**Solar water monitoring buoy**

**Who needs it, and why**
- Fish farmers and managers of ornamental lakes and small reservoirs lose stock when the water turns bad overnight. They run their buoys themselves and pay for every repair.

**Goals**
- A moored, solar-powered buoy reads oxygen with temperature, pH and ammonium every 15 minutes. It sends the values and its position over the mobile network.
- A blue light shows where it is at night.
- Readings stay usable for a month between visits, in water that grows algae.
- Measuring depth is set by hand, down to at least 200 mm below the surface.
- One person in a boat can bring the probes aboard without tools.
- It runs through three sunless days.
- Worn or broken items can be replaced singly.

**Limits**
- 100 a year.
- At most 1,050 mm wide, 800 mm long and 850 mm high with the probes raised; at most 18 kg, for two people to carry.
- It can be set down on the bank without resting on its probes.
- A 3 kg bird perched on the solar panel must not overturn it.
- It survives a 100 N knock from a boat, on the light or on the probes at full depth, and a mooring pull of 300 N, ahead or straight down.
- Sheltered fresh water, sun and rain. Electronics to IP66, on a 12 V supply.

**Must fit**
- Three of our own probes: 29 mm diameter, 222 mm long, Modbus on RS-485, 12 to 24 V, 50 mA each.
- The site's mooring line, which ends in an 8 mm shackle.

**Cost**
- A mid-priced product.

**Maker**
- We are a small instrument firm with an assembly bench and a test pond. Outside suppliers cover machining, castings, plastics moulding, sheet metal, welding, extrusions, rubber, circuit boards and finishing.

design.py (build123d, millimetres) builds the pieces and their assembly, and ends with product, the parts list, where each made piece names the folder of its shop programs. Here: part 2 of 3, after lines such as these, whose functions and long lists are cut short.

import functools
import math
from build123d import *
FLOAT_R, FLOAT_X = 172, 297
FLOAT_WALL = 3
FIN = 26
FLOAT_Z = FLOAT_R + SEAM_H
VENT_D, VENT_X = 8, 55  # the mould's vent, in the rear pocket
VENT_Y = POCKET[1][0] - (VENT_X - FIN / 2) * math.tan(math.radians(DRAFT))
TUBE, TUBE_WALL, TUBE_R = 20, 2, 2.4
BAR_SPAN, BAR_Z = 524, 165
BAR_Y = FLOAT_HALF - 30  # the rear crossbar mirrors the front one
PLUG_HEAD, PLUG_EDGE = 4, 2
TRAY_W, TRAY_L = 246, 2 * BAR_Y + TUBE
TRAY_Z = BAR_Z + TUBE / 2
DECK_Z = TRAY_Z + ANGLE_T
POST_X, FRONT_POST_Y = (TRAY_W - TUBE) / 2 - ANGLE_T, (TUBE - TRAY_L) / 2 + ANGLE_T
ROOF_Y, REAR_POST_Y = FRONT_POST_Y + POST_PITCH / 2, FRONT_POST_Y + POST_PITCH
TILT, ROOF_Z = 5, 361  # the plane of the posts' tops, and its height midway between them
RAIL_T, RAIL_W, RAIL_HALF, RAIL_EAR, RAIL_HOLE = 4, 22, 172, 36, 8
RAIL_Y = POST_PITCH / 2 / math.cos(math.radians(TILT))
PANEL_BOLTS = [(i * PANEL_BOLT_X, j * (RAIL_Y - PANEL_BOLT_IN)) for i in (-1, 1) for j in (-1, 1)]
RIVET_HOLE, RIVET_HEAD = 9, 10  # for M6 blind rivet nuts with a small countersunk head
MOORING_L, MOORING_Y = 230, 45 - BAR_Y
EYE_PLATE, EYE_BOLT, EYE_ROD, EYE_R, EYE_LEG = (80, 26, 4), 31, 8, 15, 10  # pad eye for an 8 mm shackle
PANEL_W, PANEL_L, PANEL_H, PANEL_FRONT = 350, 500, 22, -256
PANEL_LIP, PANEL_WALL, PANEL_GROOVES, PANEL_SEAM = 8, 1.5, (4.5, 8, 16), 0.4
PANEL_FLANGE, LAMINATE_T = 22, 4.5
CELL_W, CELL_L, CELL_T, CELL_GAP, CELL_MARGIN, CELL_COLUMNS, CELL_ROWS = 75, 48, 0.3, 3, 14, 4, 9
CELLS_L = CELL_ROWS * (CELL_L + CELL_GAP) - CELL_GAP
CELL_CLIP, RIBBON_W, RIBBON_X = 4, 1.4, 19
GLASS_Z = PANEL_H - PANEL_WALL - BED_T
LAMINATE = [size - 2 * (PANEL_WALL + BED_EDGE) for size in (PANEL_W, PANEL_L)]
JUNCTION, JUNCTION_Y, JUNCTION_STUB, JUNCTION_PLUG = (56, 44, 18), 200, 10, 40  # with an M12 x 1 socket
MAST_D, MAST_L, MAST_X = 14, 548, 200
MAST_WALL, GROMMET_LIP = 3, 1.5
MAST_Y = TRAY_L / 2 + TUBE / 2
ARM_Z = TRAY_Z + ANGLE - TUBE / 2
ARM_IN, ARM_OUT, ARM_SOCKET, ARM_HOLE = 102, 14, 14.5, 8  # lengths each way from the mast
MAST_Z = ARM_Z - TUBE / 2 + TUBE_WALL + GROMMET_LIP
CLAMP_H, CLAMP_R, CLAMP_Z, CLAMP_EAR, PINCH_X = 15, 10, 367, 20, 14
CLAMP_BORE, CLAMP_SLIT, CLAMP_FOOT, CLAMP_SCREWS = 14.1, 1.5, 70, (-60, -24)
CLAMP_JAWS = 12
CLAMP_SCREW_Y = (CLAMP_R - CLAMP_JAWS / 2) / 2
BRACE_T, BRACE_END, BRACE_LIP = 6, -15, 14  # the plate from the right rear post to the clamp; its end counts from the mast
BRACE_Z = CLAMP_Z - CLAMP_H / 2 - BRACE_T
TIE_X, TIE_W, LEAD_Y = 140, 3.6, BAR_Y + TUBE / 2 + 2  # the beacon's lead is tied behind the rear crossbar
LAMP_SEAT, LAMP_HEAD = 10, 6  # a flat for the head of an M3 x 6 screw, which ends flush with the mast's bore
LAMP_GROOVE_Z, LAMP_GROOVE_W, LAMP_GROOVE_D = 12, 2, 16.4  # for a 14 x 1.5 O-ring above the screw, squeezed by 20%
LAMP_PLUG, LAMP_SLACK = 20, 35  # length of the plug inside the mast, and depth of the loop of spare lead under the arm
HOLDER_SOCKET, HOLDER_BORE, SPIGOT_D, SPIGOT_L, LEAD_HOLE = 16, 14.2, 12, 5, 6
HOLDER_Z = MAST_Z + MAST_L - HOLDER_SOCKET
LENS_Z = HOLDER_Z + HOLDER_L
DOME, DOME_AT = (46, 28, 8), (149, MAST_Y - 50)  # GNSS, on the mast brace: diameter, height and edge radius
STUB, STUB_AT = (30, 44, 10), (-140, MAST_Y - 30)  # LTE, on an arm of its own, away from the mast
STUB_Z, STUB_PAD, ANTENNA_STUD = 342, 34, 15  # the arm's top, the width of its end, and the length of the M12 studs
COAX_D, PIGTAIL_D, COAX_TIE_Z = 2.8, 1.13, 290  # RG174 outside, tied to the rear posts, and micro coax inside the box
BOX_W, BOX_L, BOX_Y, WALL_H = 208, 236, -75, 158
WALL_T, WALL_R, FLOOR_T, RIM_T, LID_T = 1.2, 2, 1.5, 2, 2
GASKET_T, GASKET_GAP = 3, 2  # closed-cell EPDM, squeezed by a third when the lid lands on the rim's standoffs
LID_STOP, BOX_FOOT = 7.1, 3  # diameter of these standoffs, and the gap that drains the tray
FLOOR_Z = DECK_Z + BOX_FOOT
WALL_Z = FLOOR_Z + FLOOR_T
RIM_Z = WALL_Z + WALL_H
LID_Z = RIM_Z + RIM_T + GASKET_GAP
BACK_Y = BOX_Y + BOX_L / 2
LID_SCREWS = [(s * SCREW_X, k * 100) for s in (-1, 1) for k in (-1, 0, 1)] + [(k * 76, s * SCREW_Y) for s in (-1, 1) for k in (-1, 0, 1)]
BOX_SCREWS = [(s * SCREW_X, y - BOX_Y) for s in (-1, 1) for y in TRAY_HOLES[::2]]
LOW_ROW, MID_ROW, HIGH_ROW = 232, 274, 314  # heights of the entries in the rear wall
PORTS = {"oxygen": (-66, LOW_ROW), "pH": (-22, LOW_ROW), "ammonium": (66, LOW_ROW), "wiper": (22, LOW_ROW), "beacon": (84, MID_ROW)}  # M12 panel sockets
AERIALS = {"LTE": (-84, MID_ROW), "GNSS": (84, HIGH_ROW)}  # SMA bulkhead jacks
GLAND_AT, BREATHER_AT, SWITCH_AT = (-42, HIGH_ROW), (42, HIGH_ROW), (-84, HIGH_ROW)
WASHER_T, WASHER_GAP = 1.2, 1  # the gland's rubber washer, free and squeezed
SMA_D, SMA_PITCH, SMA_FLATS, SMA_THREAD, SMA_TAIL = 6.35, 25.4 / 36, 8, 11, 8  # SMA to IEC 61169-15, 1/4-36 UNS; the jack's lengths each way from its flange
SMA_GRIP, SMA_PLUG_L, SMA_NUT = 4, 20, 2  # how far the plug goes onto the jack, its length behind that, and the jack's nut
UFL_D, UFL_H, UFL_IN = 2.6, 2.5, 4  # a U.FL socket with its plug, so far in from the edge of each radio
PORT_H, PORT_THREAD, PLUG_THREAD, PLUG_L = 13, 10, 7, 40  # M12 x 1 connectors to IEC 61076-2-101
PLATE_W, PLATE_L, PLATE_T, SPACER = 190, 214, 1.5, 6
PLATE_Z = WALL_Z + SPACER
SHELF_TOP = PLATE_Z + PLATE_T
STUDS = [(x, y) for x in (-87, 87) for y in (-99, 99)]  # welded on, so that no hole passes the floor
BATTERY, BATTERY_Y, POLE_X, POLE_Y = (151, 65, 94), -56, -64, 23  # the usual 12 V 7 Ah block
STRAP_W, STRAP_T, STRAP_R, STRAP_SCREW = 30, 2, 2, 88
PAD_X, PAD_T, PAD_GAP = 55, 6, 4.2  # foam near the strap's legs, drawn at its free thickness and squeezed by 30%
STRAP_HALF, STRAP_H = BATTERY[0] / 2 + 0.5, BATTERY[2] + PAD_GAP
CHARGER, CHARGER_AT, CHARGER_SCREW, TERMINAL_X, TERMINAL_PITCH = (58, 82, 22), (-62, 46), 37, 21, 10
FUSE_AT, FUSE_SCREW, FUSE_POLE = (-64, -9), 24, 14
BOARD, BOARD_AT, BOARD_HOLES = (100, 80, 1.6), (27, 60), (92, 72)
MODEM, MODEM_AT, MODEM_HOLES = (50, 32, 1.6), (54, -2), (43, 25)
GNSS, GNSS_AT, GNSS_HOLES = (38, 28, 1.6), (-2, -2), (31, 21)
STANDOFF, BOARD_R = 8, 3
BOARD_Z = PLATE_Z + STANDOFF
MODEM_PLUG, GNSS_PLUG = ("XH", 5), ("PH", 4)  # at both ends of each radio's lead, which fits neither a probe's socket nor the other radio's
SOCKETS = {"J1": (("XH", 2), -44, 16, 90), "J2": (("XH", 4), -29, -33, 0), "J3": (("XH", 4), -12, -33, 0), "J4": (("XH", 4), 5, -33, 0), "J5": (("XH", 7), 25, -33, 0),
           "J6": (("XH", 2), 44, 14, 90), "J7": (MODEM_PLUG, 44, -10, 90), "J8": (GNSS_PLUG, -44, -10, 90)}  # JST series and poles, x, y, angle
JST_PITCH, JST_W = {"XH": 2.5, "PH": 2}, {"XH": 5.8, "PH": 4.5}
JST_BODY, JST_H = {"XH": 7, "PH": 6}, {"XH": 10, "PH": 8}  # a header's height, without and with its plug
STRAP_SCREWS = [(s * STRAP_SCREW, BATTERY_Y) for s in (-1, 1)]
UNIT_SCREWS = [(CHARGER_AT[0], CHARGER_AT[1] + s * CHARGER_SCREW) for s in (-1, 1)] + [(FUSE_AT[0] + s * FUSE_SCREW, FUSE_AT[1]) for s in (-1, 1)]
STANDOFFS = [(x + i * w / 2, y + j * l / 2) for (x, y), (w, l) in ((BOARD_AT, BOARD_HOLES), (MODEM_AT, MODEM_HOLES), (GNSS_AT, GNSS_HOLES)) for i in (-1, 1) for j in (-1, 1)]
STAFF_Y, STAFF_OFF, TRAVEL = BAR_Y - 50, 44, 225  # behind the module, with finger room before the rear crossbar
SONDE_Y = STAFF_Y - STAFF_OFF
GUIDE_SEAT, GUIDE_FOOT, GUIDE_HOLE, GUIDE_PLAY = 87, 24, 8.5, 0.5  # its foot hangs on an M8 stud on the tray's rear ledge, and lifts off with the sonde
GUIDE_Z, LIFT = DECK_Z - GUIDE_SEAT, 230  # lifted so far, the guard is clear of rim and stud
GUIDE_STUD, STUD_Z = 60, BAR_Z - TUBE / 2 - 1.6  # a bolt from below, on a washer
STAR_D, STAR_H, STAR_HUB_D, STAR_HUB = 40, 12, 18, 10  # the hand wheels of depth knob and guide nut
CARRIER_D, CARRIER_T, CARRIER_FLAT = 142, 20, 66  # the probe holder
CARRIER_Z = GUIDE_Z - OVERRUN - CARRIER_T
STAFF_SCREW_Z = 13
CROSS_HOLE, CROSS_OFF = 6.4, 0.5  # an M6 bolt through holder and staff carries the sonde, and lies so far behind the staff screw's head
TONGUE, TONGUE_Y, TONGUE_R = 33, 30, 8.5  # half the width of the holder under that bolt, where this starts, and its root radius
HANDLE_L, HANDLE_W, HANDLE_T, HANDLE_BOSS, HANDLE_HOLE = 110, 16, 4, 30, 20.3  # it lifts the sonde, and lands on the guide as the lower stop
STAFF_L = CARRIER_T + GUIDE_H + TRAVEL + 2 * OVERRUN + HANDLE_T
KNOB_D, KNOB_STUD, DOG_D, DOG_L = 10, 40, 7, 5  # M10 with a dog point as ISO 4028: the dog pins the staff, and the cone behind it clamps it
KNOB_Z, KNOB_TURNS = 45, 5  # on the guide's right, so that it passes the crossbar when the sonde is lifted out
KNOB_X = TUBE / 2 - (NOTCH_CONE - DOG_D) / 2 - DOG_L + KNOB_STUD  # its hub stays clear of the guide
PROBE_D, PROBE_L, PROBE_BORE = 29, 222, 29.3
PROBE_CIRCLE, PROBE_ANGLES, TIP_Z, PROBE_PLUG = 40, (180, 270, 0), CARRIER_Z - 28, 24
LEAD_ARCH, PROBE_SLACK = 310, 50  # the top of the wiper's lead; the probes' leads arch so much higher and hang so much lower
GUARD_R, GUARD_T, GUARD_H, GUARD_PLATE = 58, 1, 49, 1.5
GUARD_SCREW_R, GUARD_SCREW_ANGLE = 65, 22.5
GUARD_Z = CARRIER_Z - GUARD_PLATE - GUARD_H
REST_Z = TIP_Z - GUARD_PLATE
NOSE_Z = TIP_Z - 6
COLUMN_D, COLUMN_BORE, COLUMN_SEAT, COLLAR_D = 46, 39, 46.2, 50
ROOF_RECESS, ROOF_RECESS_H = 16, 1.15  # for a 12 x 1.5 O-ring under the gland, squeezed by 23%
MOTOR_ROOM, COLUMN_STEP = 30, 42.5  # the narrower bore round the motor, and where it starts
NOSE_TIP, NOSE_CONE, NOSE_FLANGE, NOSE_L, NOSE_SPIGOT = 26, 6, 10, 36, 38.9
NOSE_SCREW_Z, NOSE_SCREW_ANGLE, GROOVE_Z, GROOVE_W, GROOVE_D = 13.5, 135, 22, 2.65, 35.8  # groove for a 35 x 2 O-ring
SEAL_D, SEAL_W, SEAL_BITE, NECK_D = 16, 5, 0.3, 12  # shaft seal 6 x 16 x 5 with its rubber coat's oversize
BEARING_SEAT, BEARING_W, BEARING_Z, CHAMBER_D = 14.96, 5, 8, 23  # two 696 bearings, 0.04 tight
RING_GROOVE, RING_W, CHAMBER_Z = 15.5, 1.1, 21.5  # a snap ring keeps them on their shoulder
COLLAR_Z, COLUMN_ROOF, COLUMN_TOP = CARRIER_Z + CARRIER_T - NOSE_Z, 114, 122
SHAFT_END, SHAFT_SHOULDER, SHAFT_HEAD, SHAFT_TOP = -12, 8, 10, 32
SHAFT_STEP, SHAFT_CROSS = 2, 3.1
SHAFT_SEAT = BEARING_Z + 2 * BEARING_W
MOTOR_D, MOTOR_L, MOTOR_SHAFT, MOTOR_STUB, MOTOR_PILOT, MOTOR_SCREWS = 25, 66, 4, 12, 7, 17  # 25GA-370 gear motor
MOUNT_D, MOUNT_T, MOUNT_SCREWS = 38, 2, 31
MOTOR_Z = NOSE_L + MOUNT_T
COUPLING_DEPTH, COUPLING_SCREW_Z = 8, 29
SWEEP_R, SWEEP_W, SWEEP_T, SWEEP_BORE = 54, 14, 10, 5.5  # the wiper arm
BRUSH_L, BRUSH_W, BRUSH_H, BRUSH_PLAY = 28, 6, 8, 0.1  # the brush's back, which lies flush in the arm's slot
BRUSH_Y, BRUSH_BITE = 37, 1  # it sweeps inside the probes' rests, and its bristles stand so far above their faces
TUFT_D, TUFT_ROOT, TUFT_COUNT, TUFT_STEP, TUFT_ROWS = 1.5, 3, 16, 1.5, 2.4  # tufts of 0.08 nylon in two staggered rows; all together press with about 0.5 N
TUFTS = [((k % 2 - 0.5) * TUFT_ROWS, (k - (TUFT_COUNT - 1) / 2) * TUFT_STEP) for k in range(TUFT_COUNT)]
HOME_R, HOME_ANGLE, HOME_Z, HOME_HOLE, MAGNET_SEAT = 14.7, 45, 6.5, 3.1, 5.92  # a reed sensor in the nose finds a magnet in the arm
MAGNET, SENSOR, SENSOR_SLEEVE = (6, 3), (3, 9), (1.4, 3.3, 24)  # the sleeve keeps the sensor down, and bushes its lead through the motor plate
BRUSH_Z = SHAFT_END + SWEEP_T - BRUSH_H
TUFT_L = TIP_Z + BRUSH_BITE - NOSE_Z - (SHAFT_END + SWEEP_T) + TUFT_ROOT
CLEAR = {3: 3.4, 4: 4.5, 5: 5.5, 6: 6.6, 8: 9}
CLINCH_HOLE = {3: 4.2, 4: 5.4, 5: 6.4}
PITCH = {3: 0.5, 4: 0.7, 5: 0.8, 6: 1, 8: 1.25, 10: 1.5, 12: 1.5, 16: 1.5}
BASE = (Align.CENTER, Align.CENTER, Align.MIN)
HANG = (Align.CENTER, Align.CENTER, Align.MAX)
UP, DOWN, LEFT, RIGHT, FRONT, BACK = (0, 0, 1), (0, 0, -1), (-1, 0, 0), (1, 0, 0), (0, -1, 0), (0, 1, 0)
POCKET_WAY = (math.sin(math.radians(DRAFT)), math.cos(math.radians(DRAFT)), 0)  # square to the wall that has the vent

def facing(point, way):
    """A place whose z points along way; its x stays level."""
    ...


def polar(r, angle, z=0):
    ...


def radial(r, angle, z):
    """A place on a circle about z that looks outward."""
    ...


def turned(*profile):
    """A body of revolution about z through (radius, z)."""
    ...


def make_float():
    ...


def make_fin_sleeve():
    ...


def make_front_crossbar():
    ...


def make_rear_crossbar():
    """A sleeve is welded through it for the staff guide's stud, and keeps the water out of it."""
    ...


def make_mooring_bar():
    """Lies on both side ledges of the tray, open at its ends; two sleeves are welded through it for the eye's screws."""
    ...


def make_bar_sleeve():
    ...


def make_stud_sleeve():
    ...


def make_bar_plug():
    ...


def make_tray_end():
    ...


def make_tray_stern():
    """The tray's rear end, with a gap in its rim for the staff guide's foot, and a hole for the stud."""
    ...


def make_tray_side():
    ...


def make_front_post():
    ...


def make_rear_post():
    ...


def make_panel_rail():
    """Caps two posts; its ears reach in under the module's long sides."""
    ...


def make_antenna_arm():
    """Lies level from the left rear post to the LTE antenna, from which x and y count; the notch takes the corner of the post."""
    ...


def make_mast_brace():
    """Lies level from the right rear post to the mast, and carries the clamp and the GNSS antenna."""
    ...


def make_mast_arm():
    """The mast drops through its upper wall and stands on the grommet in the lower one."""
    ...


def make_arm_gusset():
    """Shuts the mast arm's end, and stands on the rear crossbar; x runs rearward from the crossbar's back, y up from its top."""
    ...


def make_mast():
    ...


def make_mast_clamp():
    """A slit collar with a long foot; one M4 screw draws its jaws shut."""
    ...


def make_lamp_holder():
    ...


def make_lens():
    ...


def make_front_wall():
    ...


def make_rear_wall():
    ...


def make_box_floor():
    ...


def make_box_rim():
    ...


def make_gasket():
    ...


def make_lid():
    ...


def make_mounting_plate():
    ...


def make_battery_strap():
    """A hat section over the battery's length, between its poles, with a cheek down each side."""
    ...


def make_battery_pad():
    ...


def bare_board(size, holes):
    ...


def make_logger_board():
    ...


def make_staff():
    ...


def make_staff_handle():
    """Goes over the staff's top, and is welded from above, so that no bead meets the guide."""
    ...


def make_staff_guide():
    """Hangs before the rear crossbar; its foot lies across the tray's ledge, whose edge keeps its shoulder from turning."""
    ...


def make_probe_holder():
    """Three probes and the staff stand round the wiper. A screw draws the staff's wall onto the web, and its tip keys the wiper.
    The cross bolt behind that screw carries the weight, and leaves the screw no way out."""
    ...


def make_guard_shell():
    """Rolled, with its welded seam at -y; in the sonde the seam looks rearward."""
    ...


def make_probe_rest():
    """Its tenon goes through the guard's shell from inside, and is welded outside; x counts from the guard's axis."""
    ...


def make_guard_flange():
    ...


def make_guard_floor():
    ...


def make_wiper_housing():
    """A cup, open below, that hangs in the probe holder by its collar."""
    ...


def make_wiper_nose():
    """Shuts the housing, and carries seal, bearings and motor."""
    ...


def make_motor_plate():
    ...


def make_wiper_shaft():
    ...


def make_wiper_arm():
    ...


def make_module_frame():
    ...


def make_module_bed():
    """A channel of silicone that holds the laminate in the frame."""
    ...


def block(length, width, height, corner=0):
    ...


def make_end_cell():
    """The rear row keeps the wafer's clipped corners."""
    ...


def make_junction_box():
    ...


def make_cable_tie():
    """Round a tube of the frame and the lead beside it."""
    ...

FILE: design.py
def make_battery():
    with BuildPart() as part:
        add(block(*BATTERY, 3))
        with Locations(*[(POLE_X, y, BATTERY[2]) for y in (-POLE_Y, POLE_Y)]):  # 4.8 tabs in insulated receptacles
            Box(14, 7, 6, align=BASE)
    return part.part


def make_charge_controller():
    with BuildPart() as part:
        add(block(*CHARGER[:2], 3, 4))
        add(block(CHARGER[0], CHARGER[1] - 18, CHARGER[2], 3))
        with GridLocations(0, 2 * CHARGER_SCREW, 1, 2):
            Hole(CLEAR[3] / 2)
        with Locations((TERMINAL_X, 0, CHARGER[2])), GridLocations(0, TERMINAL_PITCH, 1, 6):
            Box(8, 7, 3, align=BASE)
        with Locations((-8, 0, CHARGER[2])), GridLocations(6, 0, 6, 1):
            Box(3, 52, 2, align=HANG, mode=Mode.SUBTRACT)
    return part.part


def make_fuse_holder():
    with BuildPart() as part:
        add(block(2 * FUSE_SCREW + 10, 16, 3, 4))
        Box(2 * FUSE_POLE + 8, 14, 14, align=BASE)
        with Locations((0, 0, 14)):
            Box(19, 4.95, 7, align=HANG, mode=Mode.SUBTRACT)
        with GridLocations(2 * FUSE_SCREW, 0, 2, 1):
            Hole(CLEAR[3] / 2)
    return part.part


def radio_module(size, holes, series, poles):
    """A board with its shielded receiver, its plug at +x and its U.FL socket at -x."""
    with BuildPart() as part:
        add(bare_board(size, holes))
        with Locations((0, 0, size[2])):
            Box(size[0] - 22, size[1] - 10, 3, align=BASE)
            with Locations((size[0] / 2 - 4, 0)):
                Box(JST_W[series], (poles + 1) * JST_PITCH[series], JST_H[series], align=BASE)
            with Locations((UFL_IN - size[0] / 2, 0)):
                Cylinder(UFL_D / 2, UFL_H, align=BASE)
    return part.part


def socket(series, poles):
    length = (poles + 1) * JST_PITCH[series]
    with BuildPart() as part:
        Box(length, JST_W[series], JST_BODY[series], align=BASE)
        Box(length - 1.6, JST_W[series] - 1.6, JST_H[series], align=BASE)
    return part.part


def antenna(d, height, edge):
    with BuildPart() as part:
        Cylinder(d / 2, height, align=BASE)
        fillet(part.edges().sort_by(Axis.Z)[-1], edge)
        Cylinder(12 / 2, ANTENNA_STUD, align=HANG)
    return part.part


def make_aerial_jack():
    """Goes through the wall from inside; its flange carries an O-ring, and its tail the pigtail."""
    with BuildPart() as part:
        add([hexagon(11, 2.5), shank(SMA_D, SMA_THREAD)])
        Cylinder(2, SMA_TAIL, align=BASE)
    return part.part


def make_aerial_plug():
    """Its coupling nut, and the glue-lined sleeve over its crimp."""
    with BuildPart() as part:
        with Locations((0, 0, -SMA_GRIP)):
            add(hexagon(SMA_FLATS, 2 * SMA_GRIP))
        Cylinder(2.5, SMA_PLUG_L, align=BASE)
        Cylinder(SMA_D / 2, SMA_GRIP, align=HANG, mode=Mode.SUBTRACT)
    return part.part


def make_brush_back():
    with BuildPart() as part:
        with BuildSketch():
            SlotOverall(BRUSH_L, BRUSH_W, rotation=90)
        extrude(amount=BRUSH_H)
        chamfer(part.faces().sort_by(Axis.Z)[0].edges(), 0.5)
        with Locations(*[(x, y, BRUSH_H) for x, y in TUFTS]):
            Hole(TUFT_D / 2, TUFT_ROOT)
        with Locations(facing((0, 0, BRUSH_H - SWEEP_T / 2), RIGHT)):
            Hole(SHAFT_CROSS / 2)
    return part.part


def make_probe():
    r = PROBE_D / 2
    return turned((0, 0), (r - 1, 0), (r, 1), (r, 22), (r - 0.6, 22.5), (r, 23), (r, PROBE_L - 2), (r - 2, PROBE_L), (7.5, PROBE_L), (7.5, PROBE_L + 14), (4, PROBE_L + PROBE_PLUG), (0, PROBE_L + PROBE_PLUG))


def make_motor():
    """Gearbox, motor and encoder, above its mounting face."""
    r = MOTOR_D / 2
    with BuildPart() as part:
        add(turned((2.05, -2.5), (MOTOR_PILOT / 2, -2.5), (MOTOR_PILOT / 2, 0), (r, 0), (r, 25), (r - 0.3, 25), (r - 0.3, 56), (r - 2, 56), (r - 2, MOTOR_L), (0, MOTOR_L), (0, 6), (2.05, 6)))
        with GridLocations(MOTOR_SCREWS, 0, 2, 1):
            Cylinder(3 / 2, 6, align=BASE, mode=Mode.SUBTRACT)
    return part.part


def make_motor_output():
    with BuildPart() as part:
        with Locations((0, 0, -MOTOR_STUB)):
            Cylinder(MOTOR_SHAFT / 2, MOTOR_STUB + 6, align=BASE)
            with Locations((MOTOR_SHAFT / 2, 0)):
                Box(1, MOTOR_SHAFT, 8, align=BASE, mode=Mode.SUBTRACT)
    return part.part


def make_lamp():
    with BuildPart() as part:
        Cylinder(10 / 2, 13.5, align=BASE)
        fillet(part.edges().sort_by(Axis.Z)[-1], 4.8)
        Cylinder(11 / 2, 2, align=BASE)
        with GridLocations(2.5, 0, 2, 1):
            Box(0.6, 0.6, 6, align=HANG)
    return part.part


def star_wheel():
    with BuildPart() as part:
        with BuildSketch(Plane.XY.offset(STAR_HUB)):
            Circle(STAR_D / 2)
            with PolarLocations(0.6 * STAR_D, 6):
                Circle(7.5, mode=Mode.SUBTRACT)
        extrude(amount=STAR_H)
        Cylinder(STAR_HUB_D / 2, STAR_HUB, align=BASE)
    return part.part


def make_guide_nut():
    with BuildPart() as part:
        add(star_wheel())
        Hole(8 / 2)  # M8
    return part.part


def make_knob():
    cone = (KNOB_D - DOG_D) / 2
    with BuildPart() as part:
        add(star_wheel())
        with Locations((0, 0, -KNOB_STUD)):
            add(turned((0, 0), (DOG_D / 2 - 1, 0), (DOG_D / 2, 1), (DOG_D / 2, DOG_L), (KNOB_D / 2, DOG_L + cone), (KNOB_D / 2, KNOB_STUD), (0, KNOB_STUD)))
    return part.part


def make_mooring_eye():
    """A loop of round bar on an oblong plate."""
    top = EYE_PLATE[2] + EYE_LEG
    with BuildPart() as part:
        with BuildSketch():
            SlotOverall(*EYE_PLATE[:2])
            with GridLocations(2 * EYE_BOLT, 0, 2, 1):
                Circle(CLEAR[6] / 2, mode=Mode.SUBTRACT)
        extrude(amount=EYE_PLATE[2])
        with GridLocations(2 * EYE_R, 0, 2, 1):
            Cylinder(EYE_ROD / 2, top, align=BASE)
        with BuildSketch(Plane.XY.offset(top)), Locations((-EYE_R, 0)):
            Circle(EYE_ROD / 2)
        revolve(axis=Axis((0, 0, top), BACK), revolution_arc=180)
    return part.part


# ---------------------------------------------------------------- standard parts

def ring(bore, outside, height):
    return turned((bore / 2, 0), (outside / 2, 0), (outside / 2, height), (bore / 2, height))


def slug(d, height):
    return turned((0, 0), (d / 2, 0), (d / 2, height), (0, height))


def hexagon(flats, height):
    corner = flats / math.sqrt(3)
    with BuildPart() as part:
        with BuildSketch():
            RegularPolygon(corner, 6)
        extrude(amount=height)
        edge = 0.06 * flats
        add(turned((0, 0), (flats / 2, 0), (corner + 0.01, edge), (corner + 0.01, height - edge), (flats / 2, height), (0, height)), mode=Mode.INTERSECT)
    return part.part


def shank(d, length):
    return turned((0, 0), (0, -length), (0.39 * d, -length), (d / 2, 0.11 * d - length), (d / 2, 0))


def hex_bolt(d, length):
    with BuildPart() as part:
        add([hexagon(*{6: (10, 4), 8: (13, 5.3)}[d]), shank(d, length)])
    return part.part


def socket_screw(d, length, head, key):
    with BuildPart() as part:
        add(shank(d, length))
        if head:
            add(turned((0, 0), *head, (0, head[-1][1])))
        with BuildSketch(Plane.XY.offset(head[-1][1] if head else 0)):
            RegularPolygon(key / 2, 6, major_radius=False)
        extrude(amount=-0.45 * d, mode=Mode.SUBTRACT)
    return part.part


def cap_screw(d, length):
    r, key = {3: (2.75, 2.5), 4: (3.5, 3), 5: (4.25, 4), 6: (5, 5)}[d]
    return socket_screw(d, length, [(r, 0), (r, 0.9 * d), (0.9 * r, d)], key)


def button_screw(d, length):
    return socket_screw(d, length, [(0.95 * d, 0), (0.95 * d, 0.08 * d), (0.8 * d, 0.3 * d), (0.42 * d, 0.55 * d)], {3: 2, 4: 2.5, 6: 4}[d])


def nut(d, flats, height, collar=0):
    with BuildPart() as part:
        add(hexagon(flats, height))
        if collar:
            with Locations((0, 0, height)):
                Cone(0.47 * flats, 0.4 * flats, collar, align=BASE)
        Hole(d / 2)
    return part.part


def clinch_nut(d):
    r, height = {3: (3.15, 1.5), 4: (3.95, 2), 5: (4.35, 2)}[d]
    return turned((d / 2, -0.9), (CLINCH_HOLE[d] / 2, -0.9), (CLINCH_HOLE[d] / 2, 0), (r, 0), (r, height), (d / 2, height))


def make_module_nut():
    """A blind rivet nut, as set in the module's flange."""
    r, head = RIVET_HOLE / 2, RIVET_HEAD / 2
    return turned((3, 0), (head, 0), (r, head - r), (r, PANEL_WALL), (6, PANEL_WALL), (6, 2.8), (r, 3.5), (r, 10), (3, 10))


def fitting(flats, thread, length, *head):
    """A gland, breather or switch: a hexagon on the wall, its head above and its thread below."""
    with BuildPart() as part:
        add([hexagon(flats, 3.5), turned((0, -length), (thread / 2, -length), (thread / 2, 3.5), *head, (0, head[-1][1]))])
    return part.part


def make_gland():
    with BuildPart() as part:
        add(fitting(15, 12, 8, (6, 5.5), (8.3, 5.5), (8.3, 17), (6, 22)))
        Hole(3)
    return part.part


def make_wiper_gland():
    """Its round flange covers the O-ring."""
    with BuildPart() as part:
        add([fitting(17, 12, 8, (6, 5.5), (8.3, 5.5), (8.3, 17), (6, 22)), ring(6, 20, 1)])
        Hole(2.5)
    return part.part


def panel_socket():
    with BuildPart() as part:
        add(fitting(20, 16, PORT_THREAD, (7.5, 3.5), (7.5, PORT_H)))
        with Locations((0, 0, PORT_H)):
            Hole(12 / 2, PLUG_THREAD + 1)
    return part.part


def cable_plug():
    return turned((0, -PLUG_THREAD), (5.5, -PLUG_THREAD), (6, 0.5 - PLUG_THREAD), (6, 0), (7.5, 0), (7.5, 12), (6.8, 12), (6.8, 28), (4, PLUG_L), (0, PLUG_L))


def make_snap_ring():
    with BuildPart() as part:
        add(ring(RING_GROOVE - 2.6, RING_GROOVE, 1))
        Box(RING_GROOVE, 3, 1, align=(Align.MIN, Align.CENTER, Align.MIN), mode=Mode.SUBTRACT)
    return part.part


def o_ring(bore, cord):
    with BuildPart() as part:
        Torus((bore + cord) / 2, cord / 2)
    return part.part


def lead(d, colour, *corners, moving=0):
    """A cable through its corners, each rounded to over three diameters; so many of its first points move with the sonde."""
    spots = [Vector(c) for c in corners]
    ways = [(b - a).normalized() for a, b in zip(spots, spots[1:])]
    points = [(spots[0], ways[0])]
    for spot, before, after in zip(spots[1:], ways, ways[1:]):
        reach = 3.4 * d * math.tan(math.radians(before.get_angle(after)) / 2)
        points += [(spot - before * reach, before), (spot + after * reach, after)]
    points.append((spots[-1], ways[-1]))
    return {"d": d, "finish": colour, "through": [["sonde" if k < moving else "frame", [round(v, 2) for v in p], [round(v, 3) for v in w]] for k, (p, w) in enumerate(points)]}


def copies(name, *numbers):
    """copies("Nut", 4) names Nut-1 to Nut-4, and copies("Nut", 3, 4) the last two."""
    return [f"{name}-{k}" for k in range(numbers[0] if numbers[1:] else 1, numbers[-1] + 1)]


if __name__ == "__main__":
    roof = Pos(0, ROOF_Y, ROOF_Z) * Rot(TILT, 0, 0)
    module = roof * Pos(0, PANEL_FRONT + PANEL_L / 2, RAIL_T)
    junction = module * Pos(0, JUNCTION_Y, GLASS_Z - LAMINATE_T - JUNCTION[2])
    module_plug = junction * facing((-JUNCTION[0] / 2, 0, JUNCTION[2] / 2), LEFT)
    box = Pos(0, BOX_Y, 0)
    sonde = Pos(0, SONDE_Y, 0)
    wiper = sonde * Pos(0, 0, NOSE_Z)
    mast = Pos(MAST_X, MAST_Y, 0)
    logger = box * Pos(*BOARD_AT, BOARD_Z)
    ends = [(side, y) for side in (-1, 1) for y in (-BAR_Y, BAR_Y)]
    columns = [(k - (CELL_COLUMNS - 1) / 2) * (CELL_W + CELL_GAP) for k in range(CELL_COLUMNS)]
    rows = [CELL_MARGIN + (CELL_L - PANEL_L) / 2 + k * (CELL_L + CELL_GAP) for k in range(CELL_ROWS)]
    antennas = {"GNSS": (*DOME_AT, BRACE_Z + BRACE_T), "LTE": (*STUB_AT, STUB_Z)}
    brush = wiper * Pos(0, BRUSH_Y, BRUSH_Z)
    carrier_mid = CARRIER_Z + CARRIER_T / 2

    def on_fin(side, y, out, way):
        return facing((side * (FLOAT_X + out), y, BAR_Z), (side * way, 0, 0))

    def in_wall(x, z, inside=False, out=0):
        return facing((x, BACK_Y - WALL_T * inside + out, z), FRONT if inside else BACK)

    def on_tongue(side, out=0):
        return sonde * facing((side * (TONGUE + out), STAFF_OFF + CROSS_OFF, CARRIER_Z + STAFF_SCREW_Z), (side, 0, 0))

    def sockets(series, poles):
        shape = socket(series, poles)
        return [logger * Pos(x, y, BOARD[2]) * Rot(0, 0, angle) * shape for kind, x, y, angle in SOCKETS.values() if kind == (series, poles)]

    def each(shape, places):
        return [place * shape for place in places]

    def in_box(places, z, way=UP):
        return [box * facing((x, y, z), way) for x, y in places]

    probe = make_probe()
    assembly = Compound(children=[
        Pos(0, -BAR_Y, BAR_Z) * make_front_crossbar(),  # Front crossbar-1
        Pos(0, BAR_Y, BAR_Z) * make_rear_crossbar(),  # Rear crossbar-1
        Pos(0, MOORING_Y, DECK_Z + TUBE / 2) * make_mooring_bar(),  # Mooring bar-1
        *each(make_bar_sleeve(), [Pos(x, MOORING_Y, DECK_Z) for x in (-EYE_BOLT, EYE_BOLT)]),  # Bar sleeve
        Pos(0, BAR_Y, BAR_Z - TUBE / 2) * make_stud_sleeve(),  # Stud sleeve-1
        *each(make_bar_plug(), [facing((side * (BAR_SPAN / 2 - PLUG_HEAD), y, BAR_Z), (side, 0, 0)) for side, y in ends]),  # Bar plug
        Pos(0, -TRAY_L / 2, TRAY_Z) * make_tray_end(),  # Tray end-1
        Pos(0, TRAY_L / 2, TRAY_Z) * Rot(0, 0, 180) * make_tray_stern(),  # Tray stern-1
        *each(make_tray_side(), [Rot(0, 0, a) * Pos(0, -TRAY_W / 2, TRAY_Z) for a in (-90, 90)]),  # Tray side
        *each(make_front_post(), [Pos(x, FRONT_POST_Y, DECK_Z) for x in (-POST_X, POST_X)]),  # Front post
        *each(make_rear_post(), [Pos(x, REAR_POST_Y, DECK_Z) for x in (-POST_X, POST_X)]),  # Rear post
        *each(make_panel_rail(), [roof * Rot(0, 0, a) * Pos(0, -RAIL_Y, 0) for a in (0, 180)]),  # Panel rail
        Pos(*STUB_AT, STUB_Z - BRACE_T) * make_antenna_arm(),  # Antenna arm-1
        mast * Pos(0, 0, BRACE_Z) * make_mast_brace(),  # Mast brace-1
        mast * Pos(0, 0, ARM_Z) * make_mast_arm(),  # Mast arm-1
        facing((MAST_X + ARM_OUT, TRAY_L / 2, TRAY_Z), RIGHT) * make_arm_gusset(),  # Arm gusset-1
        facing((0, MOORING_Y, DECK_Z), DOWN) * make_mooring_eye(),  # Mooring eye-1
        *each(button_screw(6, 35), [Pos(x, MOORING_Y, DECK_Z + TUBE) for x in (-EYE_BOLT, EYE_BOLT)]),  # Eye screw
        *each(nut(6, 10, 5.2, 1.8), [facing((x, MOORING_Y, DECK_Z - EYE_PLATE[2]), DOWN) for x in (-EYE_BOLT, EYE_BOLT)]),  # Eye nut

        *each(make_float(), [Pos(x, 0, FLOAT_Z) for x in (-FLOAT_X, FLOAT_X)]),  # Float
        *each(turned((0, -FLOAT_WALL), (VENT_D / 2, -FLOAT_WALL), (VENT_D / 2, 0), (8, 0), (7, 2.5), (0, 2.5)), [facing((x + VENT_X, VENT_Y, FLOAT_Z), POCKET_WAY) for x in (-FLOAT_X, FLOAT_X)]),  # Vent plug
        *each(make_fin_sleeve(), [on_fin(*end, -FIN / 2, 1) for end in ends]),  # Fin sleeve
        *each(ring(8.4, 30, 1.5), [on_fin(*end, way * FIN / 2, way) for way in (1, -1) for end in ends]),  # Fin washer
        *each(hex_bolt(8, 65), [on_fin(*end, FIN / 2 + 1.5, 1) for end in ends]),  # Float bolt

        *each(ring(8.4, 16, 1.6), [on_fin(*end, -FIN / 2 - 1.5, -1) for end in ends] + [Pos(0, BAR_Y, STUD_Z)]),  # Washer M8
        *each(nut(8, 13, 6.8, 2.4), [on_fin(*end, -FIN / 2 - 1.5 - 1.6, -1) for end in ends]),  # Float nut

        module * make_module_frame(),  # Module frame-1
        module * Pos(0, 0, GLASS_Z - LAMINATE_T) * block(*LAMINATE, LAMINATE_T),  # Module laminate-1
        module * Pos(0, 0, GLASS_Z - LAMINATE_T / 2) * make_module_bed(),  # Module bed-1
        *each(block(CELL_W, CELL_L, CELL_T), [module * Pos(x, y, GLASS_Z) for x in columns for y in rows[:-1]]),  # Solar cell
        *each(make_end_cell(), [module * Pos(x, rows[-1], GLASS_Z) for x in columns]),  # End cell
        *each(block(RIBBON_W, CELLS_L, CELL_T), [module * Pos(x + s * RIBBON_X, rows[CELL_ROWS // 2], GLASS_Z + CELL_T) for x in columns for s in (-1, 1)]),  # Cell ribbon
        junction * make_junction_box(),  # Junction box-1
        module_plug * turned((6, 0), (7.5, 0), (7.5, 28), (4, JUNCTION_PLUG), (0, JUNCTION_PLUG), (0, JUNCTION_STUB), (6, JUNCTION_STUB)),  # Module plug-1
        *each(hex_bolt(6, 16), [roof * facing((x, y, -1.6), DOWN) for x, y in PANEL_BOLTS]),  # Module bolt
        *each(ring(6.4, 12, 1.6), [roof * Pos(x, y, -1.6) for x, y in PANEL_BOLTS] + [on_tongue(side) for side in (-1, 1)]),  # Washer M6
        *each(make_module_nut(), [roof * Pos(x, y, RAIL_T) for x, y in PANEL_BOLTS]),  # Module nut

        mast * Pos(0, 0, MAST_Z) * make_mast(),  # Mast-1
        mast * Pos(0, 0, MAST_Z - GROMMET_LIP) * turned((2, -TUBE_WALL - GROMMET_LIP), (5.3, -TUBE_WALL - GROMMET_LIP), (5.3, -TUBE_WALL), (4, -TUBE_WALL), (4, 0), (5.3, 0), (5.3, GROMMET_LIP), (2, GROMMET_LIP)),  # Grommet-1
        *each(make_cable_tie(), [Pos(TIE_X, BAR_Y - TUBE / 2, BAR_Z)] + [Plane((s * (POST_X - TUBE / 2), REAR_POST_Y, COAX_TIE_Z), x_dir=(0, 0, -s), z_dir=FRONT).location for s in (-1, 1)]),  # Cable tie
        mast * Pos(0, 0, CLAMP_Z - CLAMP_H / 2) * make_mast_clamp(),  # Mast clamp-1
        *each(cap_screw(5, 30), [mast * Pos(x, CLAMP_SCREW_Y, CLAMP_Z + CLAMP_H / 2) for x in CLAMP_SCREWS]),  # Brace screw
        *each(nut(5, 8, 4.7, 1.5), [mast * facing((x, CLAMP_SCREW_Y, BRACE_Z), DOWN) for x in CLAMP_SCREWS]),  # Brace nut
        mast * facing((PINCH_X, -CLAMP_JAWS / 2, CLAMP_Z), FRONT) * cap_screw(4, 12),  # Clamp screw-1
        mast * Pos(0, 0, HOLDER_Z) * make_lamp_holder(),  # Lamp holder-1
        mast * Pos(0, 0, HOLDER_Z + LAMP_GROOVE_Z + LAMP_GROOVE_W / 2) * o_ring(14, 1.5),  # Lamp O-ring-1
        mast * facing((0, -LAMP_SEAT, HOLDER_Z + HOLDER_SOCKET / 2), FRONT) * button_screw(3, 6),  # Lamp screw-1
        mast * Pos(0, 0, HOLDER_Z - LAMP_PLUG) * slug(MAST_D - 2 * MAST_WALL, LAMP_PLUG),  # Lamp plug-1
        mast * Pos(0, 0, LENS_Z + SPIGOT_L) * make_lamp(),  # Beacon LED-1
        mast * Pos(0, 0, LENS_Z) * make_lens(),  # Lens-1
        Pos(antennas["GNSS"]) * antenna(*DOME),  # GNSS antenna-1
        Pos(antennas["LTE"]) * antenna(*STUB),  # LTE antenna-1

        box * Pos(0, 0, FLOOR_Z) * make_box_floor(),  # Box floor-1
        facing((0, BOX_Y - BOX_L / 2, WALL_Z), BACK) * make_front_wall(),  # Front wall-1
        facing((0, BACK_Y, WALL_Z), FRONT) * make_rear_wall(),  # Rear wall-1
        box * Pos(0, 0, RIM_Z) * make_box_rim(),  # Box rim-1
        box * Pos(0, 0, RIM_Z + RIM_T) * make_gasket(),  # Gasket-1
        box * Pos(0, 0, LID_Z) * make_lid(),  # Lid-1
        *each(button_screw(4, 6), in_box(LID_SCREWS, LID_Z + LID_T)),  # Lid screw
        *each(ring(4, LID_STOP, RIM_T + GASKET_GAP), in_box(LID_SCREWS, RIM_Z)),  # Lid standoff
        *each(clinch_nut(4), in_box(STRAP_SCREWS, PLATE_Z, DOWN)),  # Clinch nut M4
        *each(clinch_nut(5), in_box(BOX_SCREWS, WALL_Z)),  # Clinch nut M5
        *each(ring(5.3, 10, BOX_FOOT), in_box(BOX_SCREWS, DECK_Z)),  # Box spacer
        *each(ring(5.3, 10, 1), in_box(BOX_SCREWS, TRAY_Z, DOWN)),  # Washer M5
        *each(cap_screw(5, 12), in_box(BOX_SCREWS, TRAY_Z - 1, DOWN)),  # Box screw
        in_wall(*GLAND_AT, out=WASHER_GAP) * make_gland(),  # Gland-1
        in_wall(*GLAND_AT, out=(WASHER_GAP - WASHER_T) / 2) * ring(12, 16, WASHER_T),  # Gland washer-1
        *each(make_aerial_jack(), [in_wall(*at, True) for at in AERIALS.values()]),  # Aerial jack
        *each(nut(SMA_D, SMA_FLATS, SMA_NUT), [in_wall(*at) for at in AERIALS.values()]),  # Aerial nut
        *each(make_aerial_plug(), [in_wall(*at, out=SMA_THREAD - WALL_T) for at in AERIALS.values()]),  # Aerial plug
        *each(panel_socket(), [in_wall(*PORTS[name]) for name in ("oxygen", "pH", "ammonium")]),  # Probe socket
        in_wall(*PORTS["wiper"]) * panel_socket(),  # Wiper socket-1
        in_wall(*PORTS["beacon"]) * panel_socket(),  # Beacon socket-1
        *each(nut(16, 19, 3), [in_wall(*at, True) for at in PORTS.values()]),  # Socket nut
        *each(cable_plug(), [in_wall(*PORTS[name], out=PORT_H) for name in ("oxygen", "pH", "ammonium")]),  # Probe plug
        in_wall(*PORTS["wiper"], out=PORT_H) * cable_plug(),  # Wiper plug-1
        in_wall(*PORTS["beacon"], out=PORT_H) * cable_plug(),  # Beacon plug-1
        in_wall(*BREATHER_AT) * fitting(17, 12, 8, (8, 3.5), (8, 8), (6, 10)),  # Breather-1
        *each(nut(12, 18, 6), [in_wall(*at, True) for at in (GLAND_AT, BREATHER_AT)] + [facing((x, y, z - BRACE_T), DOWN) for x, y, z in antennas.values()]),  # Lock nut
        in_wall(*SWITCH_AT) * fitting(19, 16, 26, (6, 3.5), (6, 6), (5, 7)),  # Main switch-1
        in_wall(*SWITCH_AT, True) * nut(16, 19, 3),  # Switch nut-1
        box * facing((BOX_W / 2 - WALL_T, BATTERY_Y, HIGH_ROW), LEFT) * block(60, 44, 8, 5),  # Desiccant-1

        *each(turned((0, 0), (2.75, 0), (2.75, 0.8), (2, 0.8), (2, 14.5), (1.55, 15), (0, 15)), in_box(STUDS, WALL_Z)),  # Stud
        *each(ring(6.2, 10, SPACER), in_box(STUDS, WALL_Z)),  # Spacer
        box * Pos(0, 0, PLATE_Z) * make_mounting_plate(),  # Mounting plate-1
        *each(nut(4, 7, 3.2, 1.8), in_box(STUDS, SHELF_TOP)),  # Plate nut
        *each(clinch_nut(3), in_box(UNIT_SCREWS, PLATE_Z, DOWN)),  # Clinch nut M3
        *each(ring(3, CLINCH_HOLE[3], STANDOFF), in_box(STANDOFFS, PLATE_Z)),  # Standoff
        box * Pos(0, BATTERY_Y, SHELF_TOP) * make_battery(),  # Battery-1
        *each(make_battery_pad(), in_box([(x, BATTERY_Y) for x in (-PAD_X, PAD_X)], SHELF_TOP + STRAP_H - (PAD_T + PAD_GAP) / 2)),  # Battery pad
        box * Pos(0, BATTERY_Y, SHELF_TOP) * make_battery_strap(),  # Battery strap-1
        *each(cap_screw(4, 8), in_box(STRAP_SCREWS, SHELF_TOP + STRAP_T)),  # Strap screw
        box * Pos(*CHARGER_AT, SHELF_TOP) * make_charge_controller(),  # Charge controller-1
        box * Pos(*FUSE_AT, SHELF_TOP) * make_fuse_holder(),  # Fuse holder-1
        box * Pos(*FUSE_AT, SHELF_TOP + 7) * block(19, 5, 12),  # Fuse-1
        *each(cap_screw(3, 8), in_box(UNIT_SCREWS, SHELF_TOP + 3)),  # Unit screw
        logger * make_logger_board(),  # Logger board-1
        *sockets("XH", 2),  # Socket 2
        *sockets("XH", 4),  # Socket 4
        *sockets("XH", 7),  # Socket 7
        *sockets(*MODEM_PLUG),  # Socket 5
        *sockets(*GNSS_PLUG),  # Socket PH
        box * Pos(*MODEM_AT, BOARD_Z) * radio_module(MODEM, MODEM_HOLES, *MODEM_PLUG),  # Modem-1
        box * Pos(*GNSS_AT, BOARD_Z) * Rot(0, 0, 180) * radio_module(GNSS, GNSS_HOLES, *GNSS_PLUG),  # GNSS receiver-1
        *each(button_screw(3, 6), in_box(STANDOFFS, BOARD_Z + BOARD[2])),  # Board screw

        Pos(0, STAFF_Y, GUIDE_Z) * make_staff_guide(),  # Staff guide-1
        facing((0, BAR_Y, STUD_Z), DOWN) * hex_bolt(8, GUIDE_STUD),  # Guide stud-1
        Pos(0, BAR_Y, DECK_Z + GUIDE_FOOT) * make_guide_nut(),  # Guide nut-1
        facing((KNOB_X, STAFF_Y, GUIDE_Z + KNOB_Z), RIGHT) * make_knob(),  # Depth knob-1
        Pos(0, STAFF_Y, CARRIER_Z) * make_staff(),  # Staff-1
        Pos(0, STAFF_Y, CARRIER_Z + STAFF_L - HANDLE_T) * make_staff_handle(),  # Staff handle-1
        sonde * Pos(0, 0, CARRIER_Z) * make_probe_holder(),  # Probe holder-1
        sonde * radial(STAFF_OFF - TUBE / 2 + TUBE_WALL, 90, CARRIER_Z + STAFF_SCREW_Z) * cap_screw(5, 16),  # Staff screw-1
        on_tongue(-1, 1.6) * cap_screw(6, 80),  # Cross bolt-1
        on_tongue(1, 1.6) * nut(6, 10, 5.2, 1.8),  # Cross nut-1
        sonde * Pos(polar(PROBE_CIRCLE, PROBE_ANGLES[0], TIP_Z)) * probe,  # Oxygen probe-1
        sonde * Pos(polar(PROBE_CIRCLE, PROBE_ANGLES[1], TIP_Z)) * probe,  # pH probe-1
        sonde * Pos(polar(PROBE_CIRCLE, PROBE_ANGLES[2], TIP_Z)) * probe,  # Ammonium probe-1
        *each(cap_screw(6, 20), [sonde * radial(PROBE_CIRCLE + PROBE_D / 2 + 20, a, carrier_mid) for a in PROBE_ANGLES]),  # Probe screw
        sonde * Pos(0, 0, CARRIER_Z - GUARD_PLATE) * make_guard_flange(),  # Guard flange-1
        sonde * Pos(0, 0, GUARD_Z) * Rot(0, 0, 180) * make_guard_shell(),  # Guard shell-1
        *each(make_probe_rest(), [sonde * Pos(0, 0, REST_Z) * Rot(0, 0, a) for a in PROBE_ANGLES]),  # Probe rest
        sonde * Pos(0, 0, GUARD_Z - GUARD_PLATE) * make_guard_floor(),  # Guard floor-1
        *each(cap_screw(4, 12), [sonde * facing(polar(GUARD_SCREW_R, GUARD_SCREW_ANGLE + 90 * k, CARRIER_Z - GUARD_PLATE), DOWN) for k in range(4)]),  # Guard screw

        wiper * make_wiper_housing(),  # Wiper housing-1
        wiper * Pos(0, 0, COLUMN_TOP) * make_wiper_gland(),  # Wiper gland-1
        wiper * Pos(0, 0, COLUMN_TOP - ROOF_RECESS_H / 2) * o_ring(12, 1.5),  # Gland O-ring-1
        wiper * make_wiper_nose(),  # Wiper nose-1
        wiper * Pos(polar(HOME_R, HOME_ANGLE, HOME_Z)) * slug(*SENSOR),  # Home sensor-1
        wiper * Pos(polar(HOME_R, HOME_ANGLE, HOME_Z + SENSOR[1])) * ring(*SENSOR_SLEEVE),  # Sensor sleeve-1
        wiper * Pos(0, 0, GROOVE_Z + GROOVE_W / 2) * o_ring(35, 2),  # O-ring-1
        *each(button_screw(3, 10), [wiper * radial(COLUMN_D / 2, NOSE_SCREW_ANGLE + a, NOSE_SCREW_Z) for a in (0, 180)]),  # Nose screw
        wiper * turned(((SEAL_D + SEAL_BITE) / 2, 0), ((SEAL_D + SEAL_BITE) / 2, SEAL_W - 0.6), (SEAL_D / 2 - 0.4, SEAL_W), (3.4, SEAL_W), (3.4, 2.5), (2.9, 1.5), (3.6, 0.5), (4.6, 0.5), (4.6, 3.5), (6.6, 3.5), (6.6, 0)),  # Shaft seal-1
        *each(turned((4.7, 0), (7.2, 0), (7.5, 0.3), (7.5, 4.7), (7.2, 5), (4.7, 5)), [wiper * Pos(0, 0, BEARING_Z + k * BEARING_W) for k in (0, 1)]),  # Bearing outer
        *each(ring(6, 8.9, BEARING_W), [wiper * Pos(0, 0, BEARING_Z + k * BEARING_W) for k in (0, 1)]),  # Bearing inner
        wiper * Pos(0, 0, SHAFT_SEAT) * make_snap_ring(),  # Snap ring-1
        wiper * Pos(0, 0, NOSE_L) * make_motor_plate(),  # Motor plate-1
        wiper * Pos(0, 0, MOTOR_Z) * make_motor(),  # Wiper motor-1
        wiper * Pos(0, 0, MOTOR_Z) * make_motor_output(),  # Motor output-1
        *each(cap_screw(3, 6), [wiper * facing((s * MOTOR_SCREWS / 2, 0, NOSE_L), DOWN) for s in (-1, 1)]),  # Motor screw
        *each(cap_screw(3, 8), [wiper * Pos(0, s * MOUNT_SCREWS / 2, MOTOR_Z) for s in (-1, 1)]),  # Mount screw
        wiper * make_wiper_shaft(),  # Wiper shaft-1
        wiper * radial(MOTOR_SHAFT / 2 - 0.5 + 4, 0, COUPLING_SCREW_Z) * socket_screw(3, 4, [], 1.5),  # Coupling screw-1
        wiper * Pos(0, 0, SHAFT_END) * make_wiper_arm(),  # Wiper arm-1
        *each(cap_screw(3, 20), [wiper * facing((SWEEP_W / 2, y, SHAFT_END + SWEEP_T / 2), RIGHT) for y in (0, BRUSH_Y)]),  # Arm screw
        *each(nut(3, 5.5, 2.4, 1.6), [wiper * facing((-SWEEP_W / 2, y, SHAFT_END + SWEEP_T / 2), LEFT) for y in (0, BRUSH_Y)]),  # Arm nut
        wiper * Pos(0, HOME_R, SHAFT_END + SWEEP_T - MAGNET[1]) * slug(*MAGNET),  # Home magnet-1
        brush * make_brush_back(),  # Brush back-1
        *each(slug(TUFT_D, TUFT_L), [brush * Pos(x, y, BRUSH_H - TUFT_ROOT) for x, y in TUFTS]),  # Brush tuft
    ])

    def made(name, material, finish, **more):
        return {name: {"folder": name.lower().replace(" ", "_"), "material": material, "finish": finish, **more}}

    def thread(d, start, end, male=False, pitch=None):
        return {"male": male, "d": d, "pitch": pitch or PITCH[d], "from": list(start), "to": list(end)}

    def stud(d, length, pitch=None):
        return [thread(d, (0, 0, 0), (0, 0, -length), True, pitch)]

    def bought(name, finish, material, grams, **more):
        return {"bought": name, "finish": finish, "material": material, "grams": grams, **more}

    def put(names, way=None, travel=30):
        names = [names] if isinstance(names, str) else names
        return {"put": names, "from": [round(v, 4) for v in way], "travel": travel} if way else {"put": names}

    def lead_in(names, *path):
        return {"put": names, "path": [[round(v, 3) for v in move] for move in path]}

    def behind_wall(names, side):
        """Down through the box's rim, and onto a thread in its rear wall."""
        return lead_in(names, (0, -40, 0), (-10 * side, 0, 0), (0, 0, WALL_H))

    def float_steps(k):
        """The nuts stay loose until both bolts are turned into their plugs; here the float goes on in one move"""
        side, pair = ((LEFT, RIGHT), (RIGHT, LEFT))[k - 1], (2 * k - 1, 2 * k)
        return [{"group": f"float {k}", "steps": [
            put(f"Float-{k}"), put(f"Vent plug-{k}", POCKET_WAY), put(copies("Fin sleeve", *pair), side[0]), put(copies("Fin washer", *pair), side[0]), put(copies("Float bolt", *pair), side[0], 80),
            put(copies("Fin washer", pair[0] + 4, pair[1] + 4), side[1], 50), put(copies("Washer M8", *pair), side[1], 50), put(copies("Float nut", *pair), side[1], 50)]},
            put(f"@float {k}", side[0], 60)]

    alloy, sheet, stainless, acetal = "aluminium 6061-T6", "aluminium 5052-H32", "stainless steel 304", "acetal (POM)"
    solar = "solar module 20 W 18 V, 36 polycrystalline cells, 500 x 350 x 22"
    gear_motor = "gear motor 25GA-370 12 V 3 W 30 rpm with Hall encoder"
    main_switch = "sealed two-pole latching switch 16 mm IP67 with its O-ring, 24 V 5 A"
    soft_brush = "lath brush 28 x 6, PP back, soft PA6.12 bristles 0.08, trim 9"
    jack = "SMA bulkhead jack IP67 with its O-ring, nut and 1.13 pigtail to a U.FL plug"
    cells = [*copies("Solar cell", CELL_COLUMNS * (CELL_ROWS - 1)), *copies("End cell", CELL_COLUMNS)]
    strings = [[*copies("Solar cell", k * (CELL_ROWS - 1) + 1, (k + 1) * (CELL_ROWS - 1)), f"End cell-{k + 1}"] for k in range(CELL_COLUMNS)]
    module_parts = ["Module frame-1", "Module bed-1", "Module laminate-1", "Junction box-1", *cells, *copies("Cell ribbon", 2 * CELL_COLUMNS)]
    tufts = copies("Brush tuft", TUFT_COUNT)
    nut_off = 360 * (STUD_Z + GUIDE_STUD + 2 - DECK_Z - GUIDE_FOOT) / PITCH[8]
    unlocked = 360 * KNOB_TURNS
    crossbars = ["Front crossbar-1", "Rear crossbar-1"]
    tray_ends = ["Tray end-1", "Tray stern-1"]
    probes = ["Oxygen probe-1", "pH probe-1", "Ammonium probe-1"]
    all_sockets = [*copies("Socket 2", 2), *copies("Socket 4", 3), "Socket 7-1", "Socket 5-1", "Socket PH-1"]
    panel_sockets = [*copies("Probe socket", 3), "Wiper socket-1", "Beacon socket-1"]
    connectors = {"Probe": "4 poles, A-coded, 4 A", "Wiper": "8 poles, A-coded, 2 A", "Beacon": "3 poles, B-coded, 4 A"}
    roof_up = (0, -math.sin(math.radians(TILT)), math.cos(math.radians(TILT)))
    roof_down = tuple(-v for v in roof_up)

    def where(place, x=0, y=0, z=0):
        return tuple((place * Pos(x, y, z)).position)

    def above(point, z):
        return point[0], point[1], z

    def plug(reference, aside=0):
        """The top of the plug on this socket, so many pitches from its middle."""
        (series, _), x, y, _ = SOCKETS[reference]
        return where(logger, x, y + aside * JST_PITCH[series], BOARD[2] + JST_H[series])

    def terminal(k):
        """From the front: battery minus and plus, load minus and plus, module minus and plus."""
        return where(box, CHARGER_AT[0] + TERMINAL_X, CHARGER_AT[1] + (k - 2.5) * TERMINAL_PITCH, SHELF_TOP + CHARGER[2] + 3)

    def on_module(at, x, series, aside):
        return where(box, at[0] + x, at[1] + aside * JST_PITCH[series], BOARD_Z + BOARD[2] + JST_H[series])

    def coax(name):
        """From the antenna's stud to the nearer rear post, down this under a tie, and up out of a drip loop into its plug."""
        (x, y, z), (to_x, to_z) = antennas[name], AERIALS[name]
        post_x, tail, low = math.copysign(POST_X + TUBE / 2 + 2, x), BACK_Y + SMA_THREAD - WALL_T + SMA_PLUG_L, z - ANTENNA_STUD - 12
        return lead(COAX_D, "black plastic", (x, y, z - ANTENNA_STUD), (x, y, low), (post_x, REAR_POST_Y, low), (post_x, REAR_POST_Y, LOW_ROW), (post_x, tail + 14, LOW_ROW),
                    (post_x, tail + 14, to_z), (to_x, tail + 14, to_z), (to_x, tail, to_z))

    def aerial_pigtail(name, at, x):
        """From the jack's tail across the box, and down into the U.FL plug on its radio."""
        (from_x, z), end = AERIALS[name], where(box, at[0] + x, at[1] + UFL_D / 2, BOARD_Z + BOARD[2] + UFL_H - PIGTAIL_D / 2)
        near = (end[0], end[1] + 5, end[2])
        return lead(PIGTAIL_D, "grey plastic", (from_x, BACK_Y - WALL_T - SMA_TAIL, z), (from_x, BACK_Y - 20, z), above(near, z), near, end)

    def arch(d, colour, start, end, z):
        return lead(d, colour, start, above(start, z), above(end, z), end)

    def port(name, out=0):
        """So far behind the tail of the plug on this socket."""
        return PORTS[name][0], BACK_Y + PORT_H + PLUG_L + out, PORTS[name][1]

    def sonde_lead(name, start, slack=0):
        """Over an arch and through a hanging loop into its plug."""
        far, near, top, low = port(name, 53), port(name, 18), LEAD_ARCH + slack, BAR_Z - slack
        return lead(5, "black rubber", start, above(start, top), above(far, top), above(far, low), above(near, low), near, port(name), moving=1)

    def pigtail(name, reference, *by):
        """From the back of a panel socket to the logger."""
        x, z = PORTS[name]
        return lead(3.5, "grey plastic", (x, BACK_Y - PORT_THREAD, z), (x, BACK_Y - PORT_THREAD - 16, z), *by, above(plug(reference), by[-1][2] if by else z), plug(reference))

    probe_ends = [where(sonde, *polar(PROBE_CIRCLE, a, TIP_Z + PROBE_L + PROBE_PLUG)) for a in PROBE_ANGLES]
    poles = [where(box, POLE_X, BATTERY_Y + y, SHELF_TOP + BATTERY[2] + 6) for y in (-POLE_Y, POLE_Y)]
    fuse_ends = [where(box, FUSE_AT[0] + x, FUSE_AT[1], SHELF_TOP + 14) for x in (-FUSE_POLE, FUSE_POLE)]
    switch_ends = [(SWITCH_AT[0] + x, BACK_Y - 26, SWITCH_AT[1] + z) for z in (4, -4) for x in (-4, 4)]
    plug_end, elbow = where(module_plug, z=JUNCTION_PLUG), where(module_plug, z=JUNCTION_PLUG + 20)
    fork = (GLAND_AT[0], BACK_Y - 14, HIGH_ROW)
    home = where(wiper, *polar(HOME_R, HOME_ANGLE, HOME_Z + SENSOR[1]))
    beside_motor = where(wiper, *polar((MOTOR_D + MOTOR_ROOM) / 4, HOME_ANGLE, COLUMN_STEP))

    product = {
        "name": "Solar water monitoring buoy",
        "yearly": 100,
        "pieces": {
            **{k: v for name in ("Front crossbar", "Rear crossbar", "Mooring bar", "Bar sleeve", "Stud sleeve", "Bar plug", "Tray end", "Tray stern", "Tray side", "Front post", "Rear post", "Mast arm", "Mast", "Lamp holder")
               for k, v in made(name, alloy, "black paint").items()},
            **made("Float", "HDPE", "#f2b705 plastic"),
            **made("Mast clamp", alloy, "#3f6b52 paint"),
            **made("Lens", "acrylic", "#1428f0 clear"),
            **{k: v for name in ("Panel rail", "Antenna arm", "Mast brace", "Arm gusset", "Box floor", "Front wall", "Rear wall", "Box rim", "Lid") for k, v in made(name, sheet, "black paint").items()},
            **made("Gasket", "foam", "black rubber"),
            **made("Mounting plate", sheet, "aluminium"),
            **made("Battery strap", sheet, "aluminium"),
            **made("Battery pad", "foam", "black rubber"),
            **made("Logger board", "FR4", "green plastic"),
            **{k: v for name in ("Fin sleeve", "Staff", "Staff handle", "Probe rest", "Guard shell", "Guard flange", "Guard floor", "Motor plate") for k, v in made(name, stainless, "stainless steel").items()},
            **{k: v for name in ("Staff guide", "Probe holder", "Wiper housing", "Wiper nose", "Wiper arm") for k, v in made(name, acetal, "black plastic").items()},
            **made("Wiper shaft", "stainless steel 316", "stainless steel"),

            "Module frame": bought(solar, "#d4d6d8 paint", "aluminium", 420),
            "Module laminate": bought(solar, "#e6e8ee plastic", "glass", 1390),
            "Module bed": bought(solar, "white rubber", "silicone", 25),
            **{name: bought(solar, "#4a6098 plastic", "silicon", 2) for name in ("Solar cell", "End cell")},
            "Cell ribbon": bought(solar, "#c4d0e4 paint", "copper", 1),
            "Junction box": bought(solar, "black plastic", "PC", 40, threads=[thread(12, *[(-JUNCTION[0] / 2 - x, 0, JUNCTION[2] / 2) for x in (0, JUNCTION_STUB)], True, 1)]),
            "Module plug": bought("M12 cable plug, 2 poles, 4 A, IP67", "black plastic", "TPU", 14, threads=[thread(12, (0, 0, 0), (0, 0, JUNCTION_STUB), pitch=1)]),
            "Module nut": bought("blind rivet nut M6, small countersunk head, stainless", "stainless steel", stainless, 3, threads=[thread(6, (0, 0, 0), (0, 0, 10))], set=True),
            **{f"{name} socket": bought(f"M12 panel socket IP68 with its O-ring, {kind}", "chrome", "brass", 18,
                                        threads=[*stud(16, PORT_THREAD), thread(12, (0, 0, PORT_H), (0, 0, PORT_H - PLUG_THREAD - 1), pitch=1)]) for name, kind in connectors.items()},
            **{f"{name} plug": bought(f"M12 cable plug IP68, {kind}", "black plastic", "TPU", 14, threads=stud(12, PLUG_THREAD, 1)) for name, kind in connectors.items()},
            "Socket nut": bought("panel nut M16 x 1.5", "chrome", "brass", 3, threads=[thread(16, (0, 0, 0), (0, 0, 3))]),
            "Battery": bought("sealed lead battery 12 V 7 Ah, 151 x 65 x 94", "#33363a plastic", "ABS", 2200),
            "Charge controller": bought("solar charge controller 12 V 5 A with low-voltage cut-off", "#2878c8 plastic", "ABS", 110),
            "Fuse holder": bought("blade fuse holder 32 V 30 A", "black plastic", "PA6", 15),
            "Fuse": bought("blade fuse ATO 32 V 5 A", "#d08a30 plastic", "PA6", 2),
            "Main switch": bought(main_switch, "stainless steel", stainless, 18, threads=stud(16, 26, 1)),

            "Switch nut": bought("panel nut M16 x 1", "stainless steel", stainless, 3, threads=[thread(16, (0, 0, 0), (0, 0, 3), pitch=1)]),
            "Modem": bought("LTE-M modem module 5 V 2 W, starts when powered, U.FL socket", "#1c4f9c plastic", "FR4", 16),
            "GNSS receiver": bought("GNSS receiver module 3.3 V 0.15 W, U.FL socket", "#1c4f9c plastic", "FR4", 9),
            "GNSS antenna": bought("GNSS dome antenna IP67, M12 stud, RG174 lead", "black plastic", "ASA", 60, threads=stud(12, ANTENNA_STUD)),
            "LTE antenna": bought("LTE stub antenna IP67, M12 stud, RG174 lead", "black plastic", "ASA", 40, threads=stud(12, ANTENNA_STUD)),
            "Aerial jack": bought(jack, "chrome", "brass", 5, threads=stud(SMA_D, SMA_THREAD, SMA_PITCH)),
            "Aerial nut": bought("SMA panel nut 1/4-36", "chrome", "brass", 0.4, threads=[thread(SMA_D, (0, 0, 0), (0, 0, SMA_NUT), pitch=SMA_PITCH)]),
            "Aerial plug": bought("SMA cable plug IP67, crimped on RG174", "chrome", "brass", 4, threads=[thread(SMA_D, (0, 0, 0), (0, 0, -SMA_GRIP), pitch=SMA_PITCH)]),
            "Brush back": bought(soft_brush, "black plastic", "PP", 1),
            "Brush tuft": bought(soft_brush, "white plastic", "nylon bristle", 0.02, flexible=True),
            **{f"Socket {n}": bought(f"JST XH {n}-pole header with plug, 3 A", "white plastic", "PA6", n / 4) for n in (2, 4, 5, 7)},
            "Socket PH": bought("JST PH 4-pole header with plug, 2 A", "white plastic", "PA6", 0.5),
            "Beacon LED": bought("LED 10 mm blue, diffused, 3.2 V 20 mA", "#9ad8ff clear", "epoxy", 1),
            "Oxygen probe": bought("optical oxygen and temperature probe 29 x 222, Modbus, 12-24 V 50 mA, IP68", "#3a3d42 plastic", "PVC", 220),
            "pH probe": bought("pH probe 29 x 222, Modbus, 12-24 V 50 mA, IP68", "#3a3d42 plastic", "PVC", 220),
            "Ammonium probe": bought("ammonium probe 29 x 222, Modbus, 12-24 V 50 mA, IP68", "#3a3d42 plastic", "PVC", 220),
            "Wiper motor": bought(gear_motor, "zinc steel", "steel", 105, threads=[thread(3, (x, 0, 0), (x, 0, 6)) for x in (-MOTOR_SCREWS / 2, MOTOR_SCREWS / 2)]),
            "Motor output": bought(gear_motor, "steel", "steel", 2),
            "Bearing outer": {"bought": "BEARING 696"},
            "Bearing inner": {"bought": "BEARING 696"},
            "Snap ring": bought("snap ring for 15 mm bores, 1.3 x 1", "steel", "spring steel", 0.4, flexible=True),
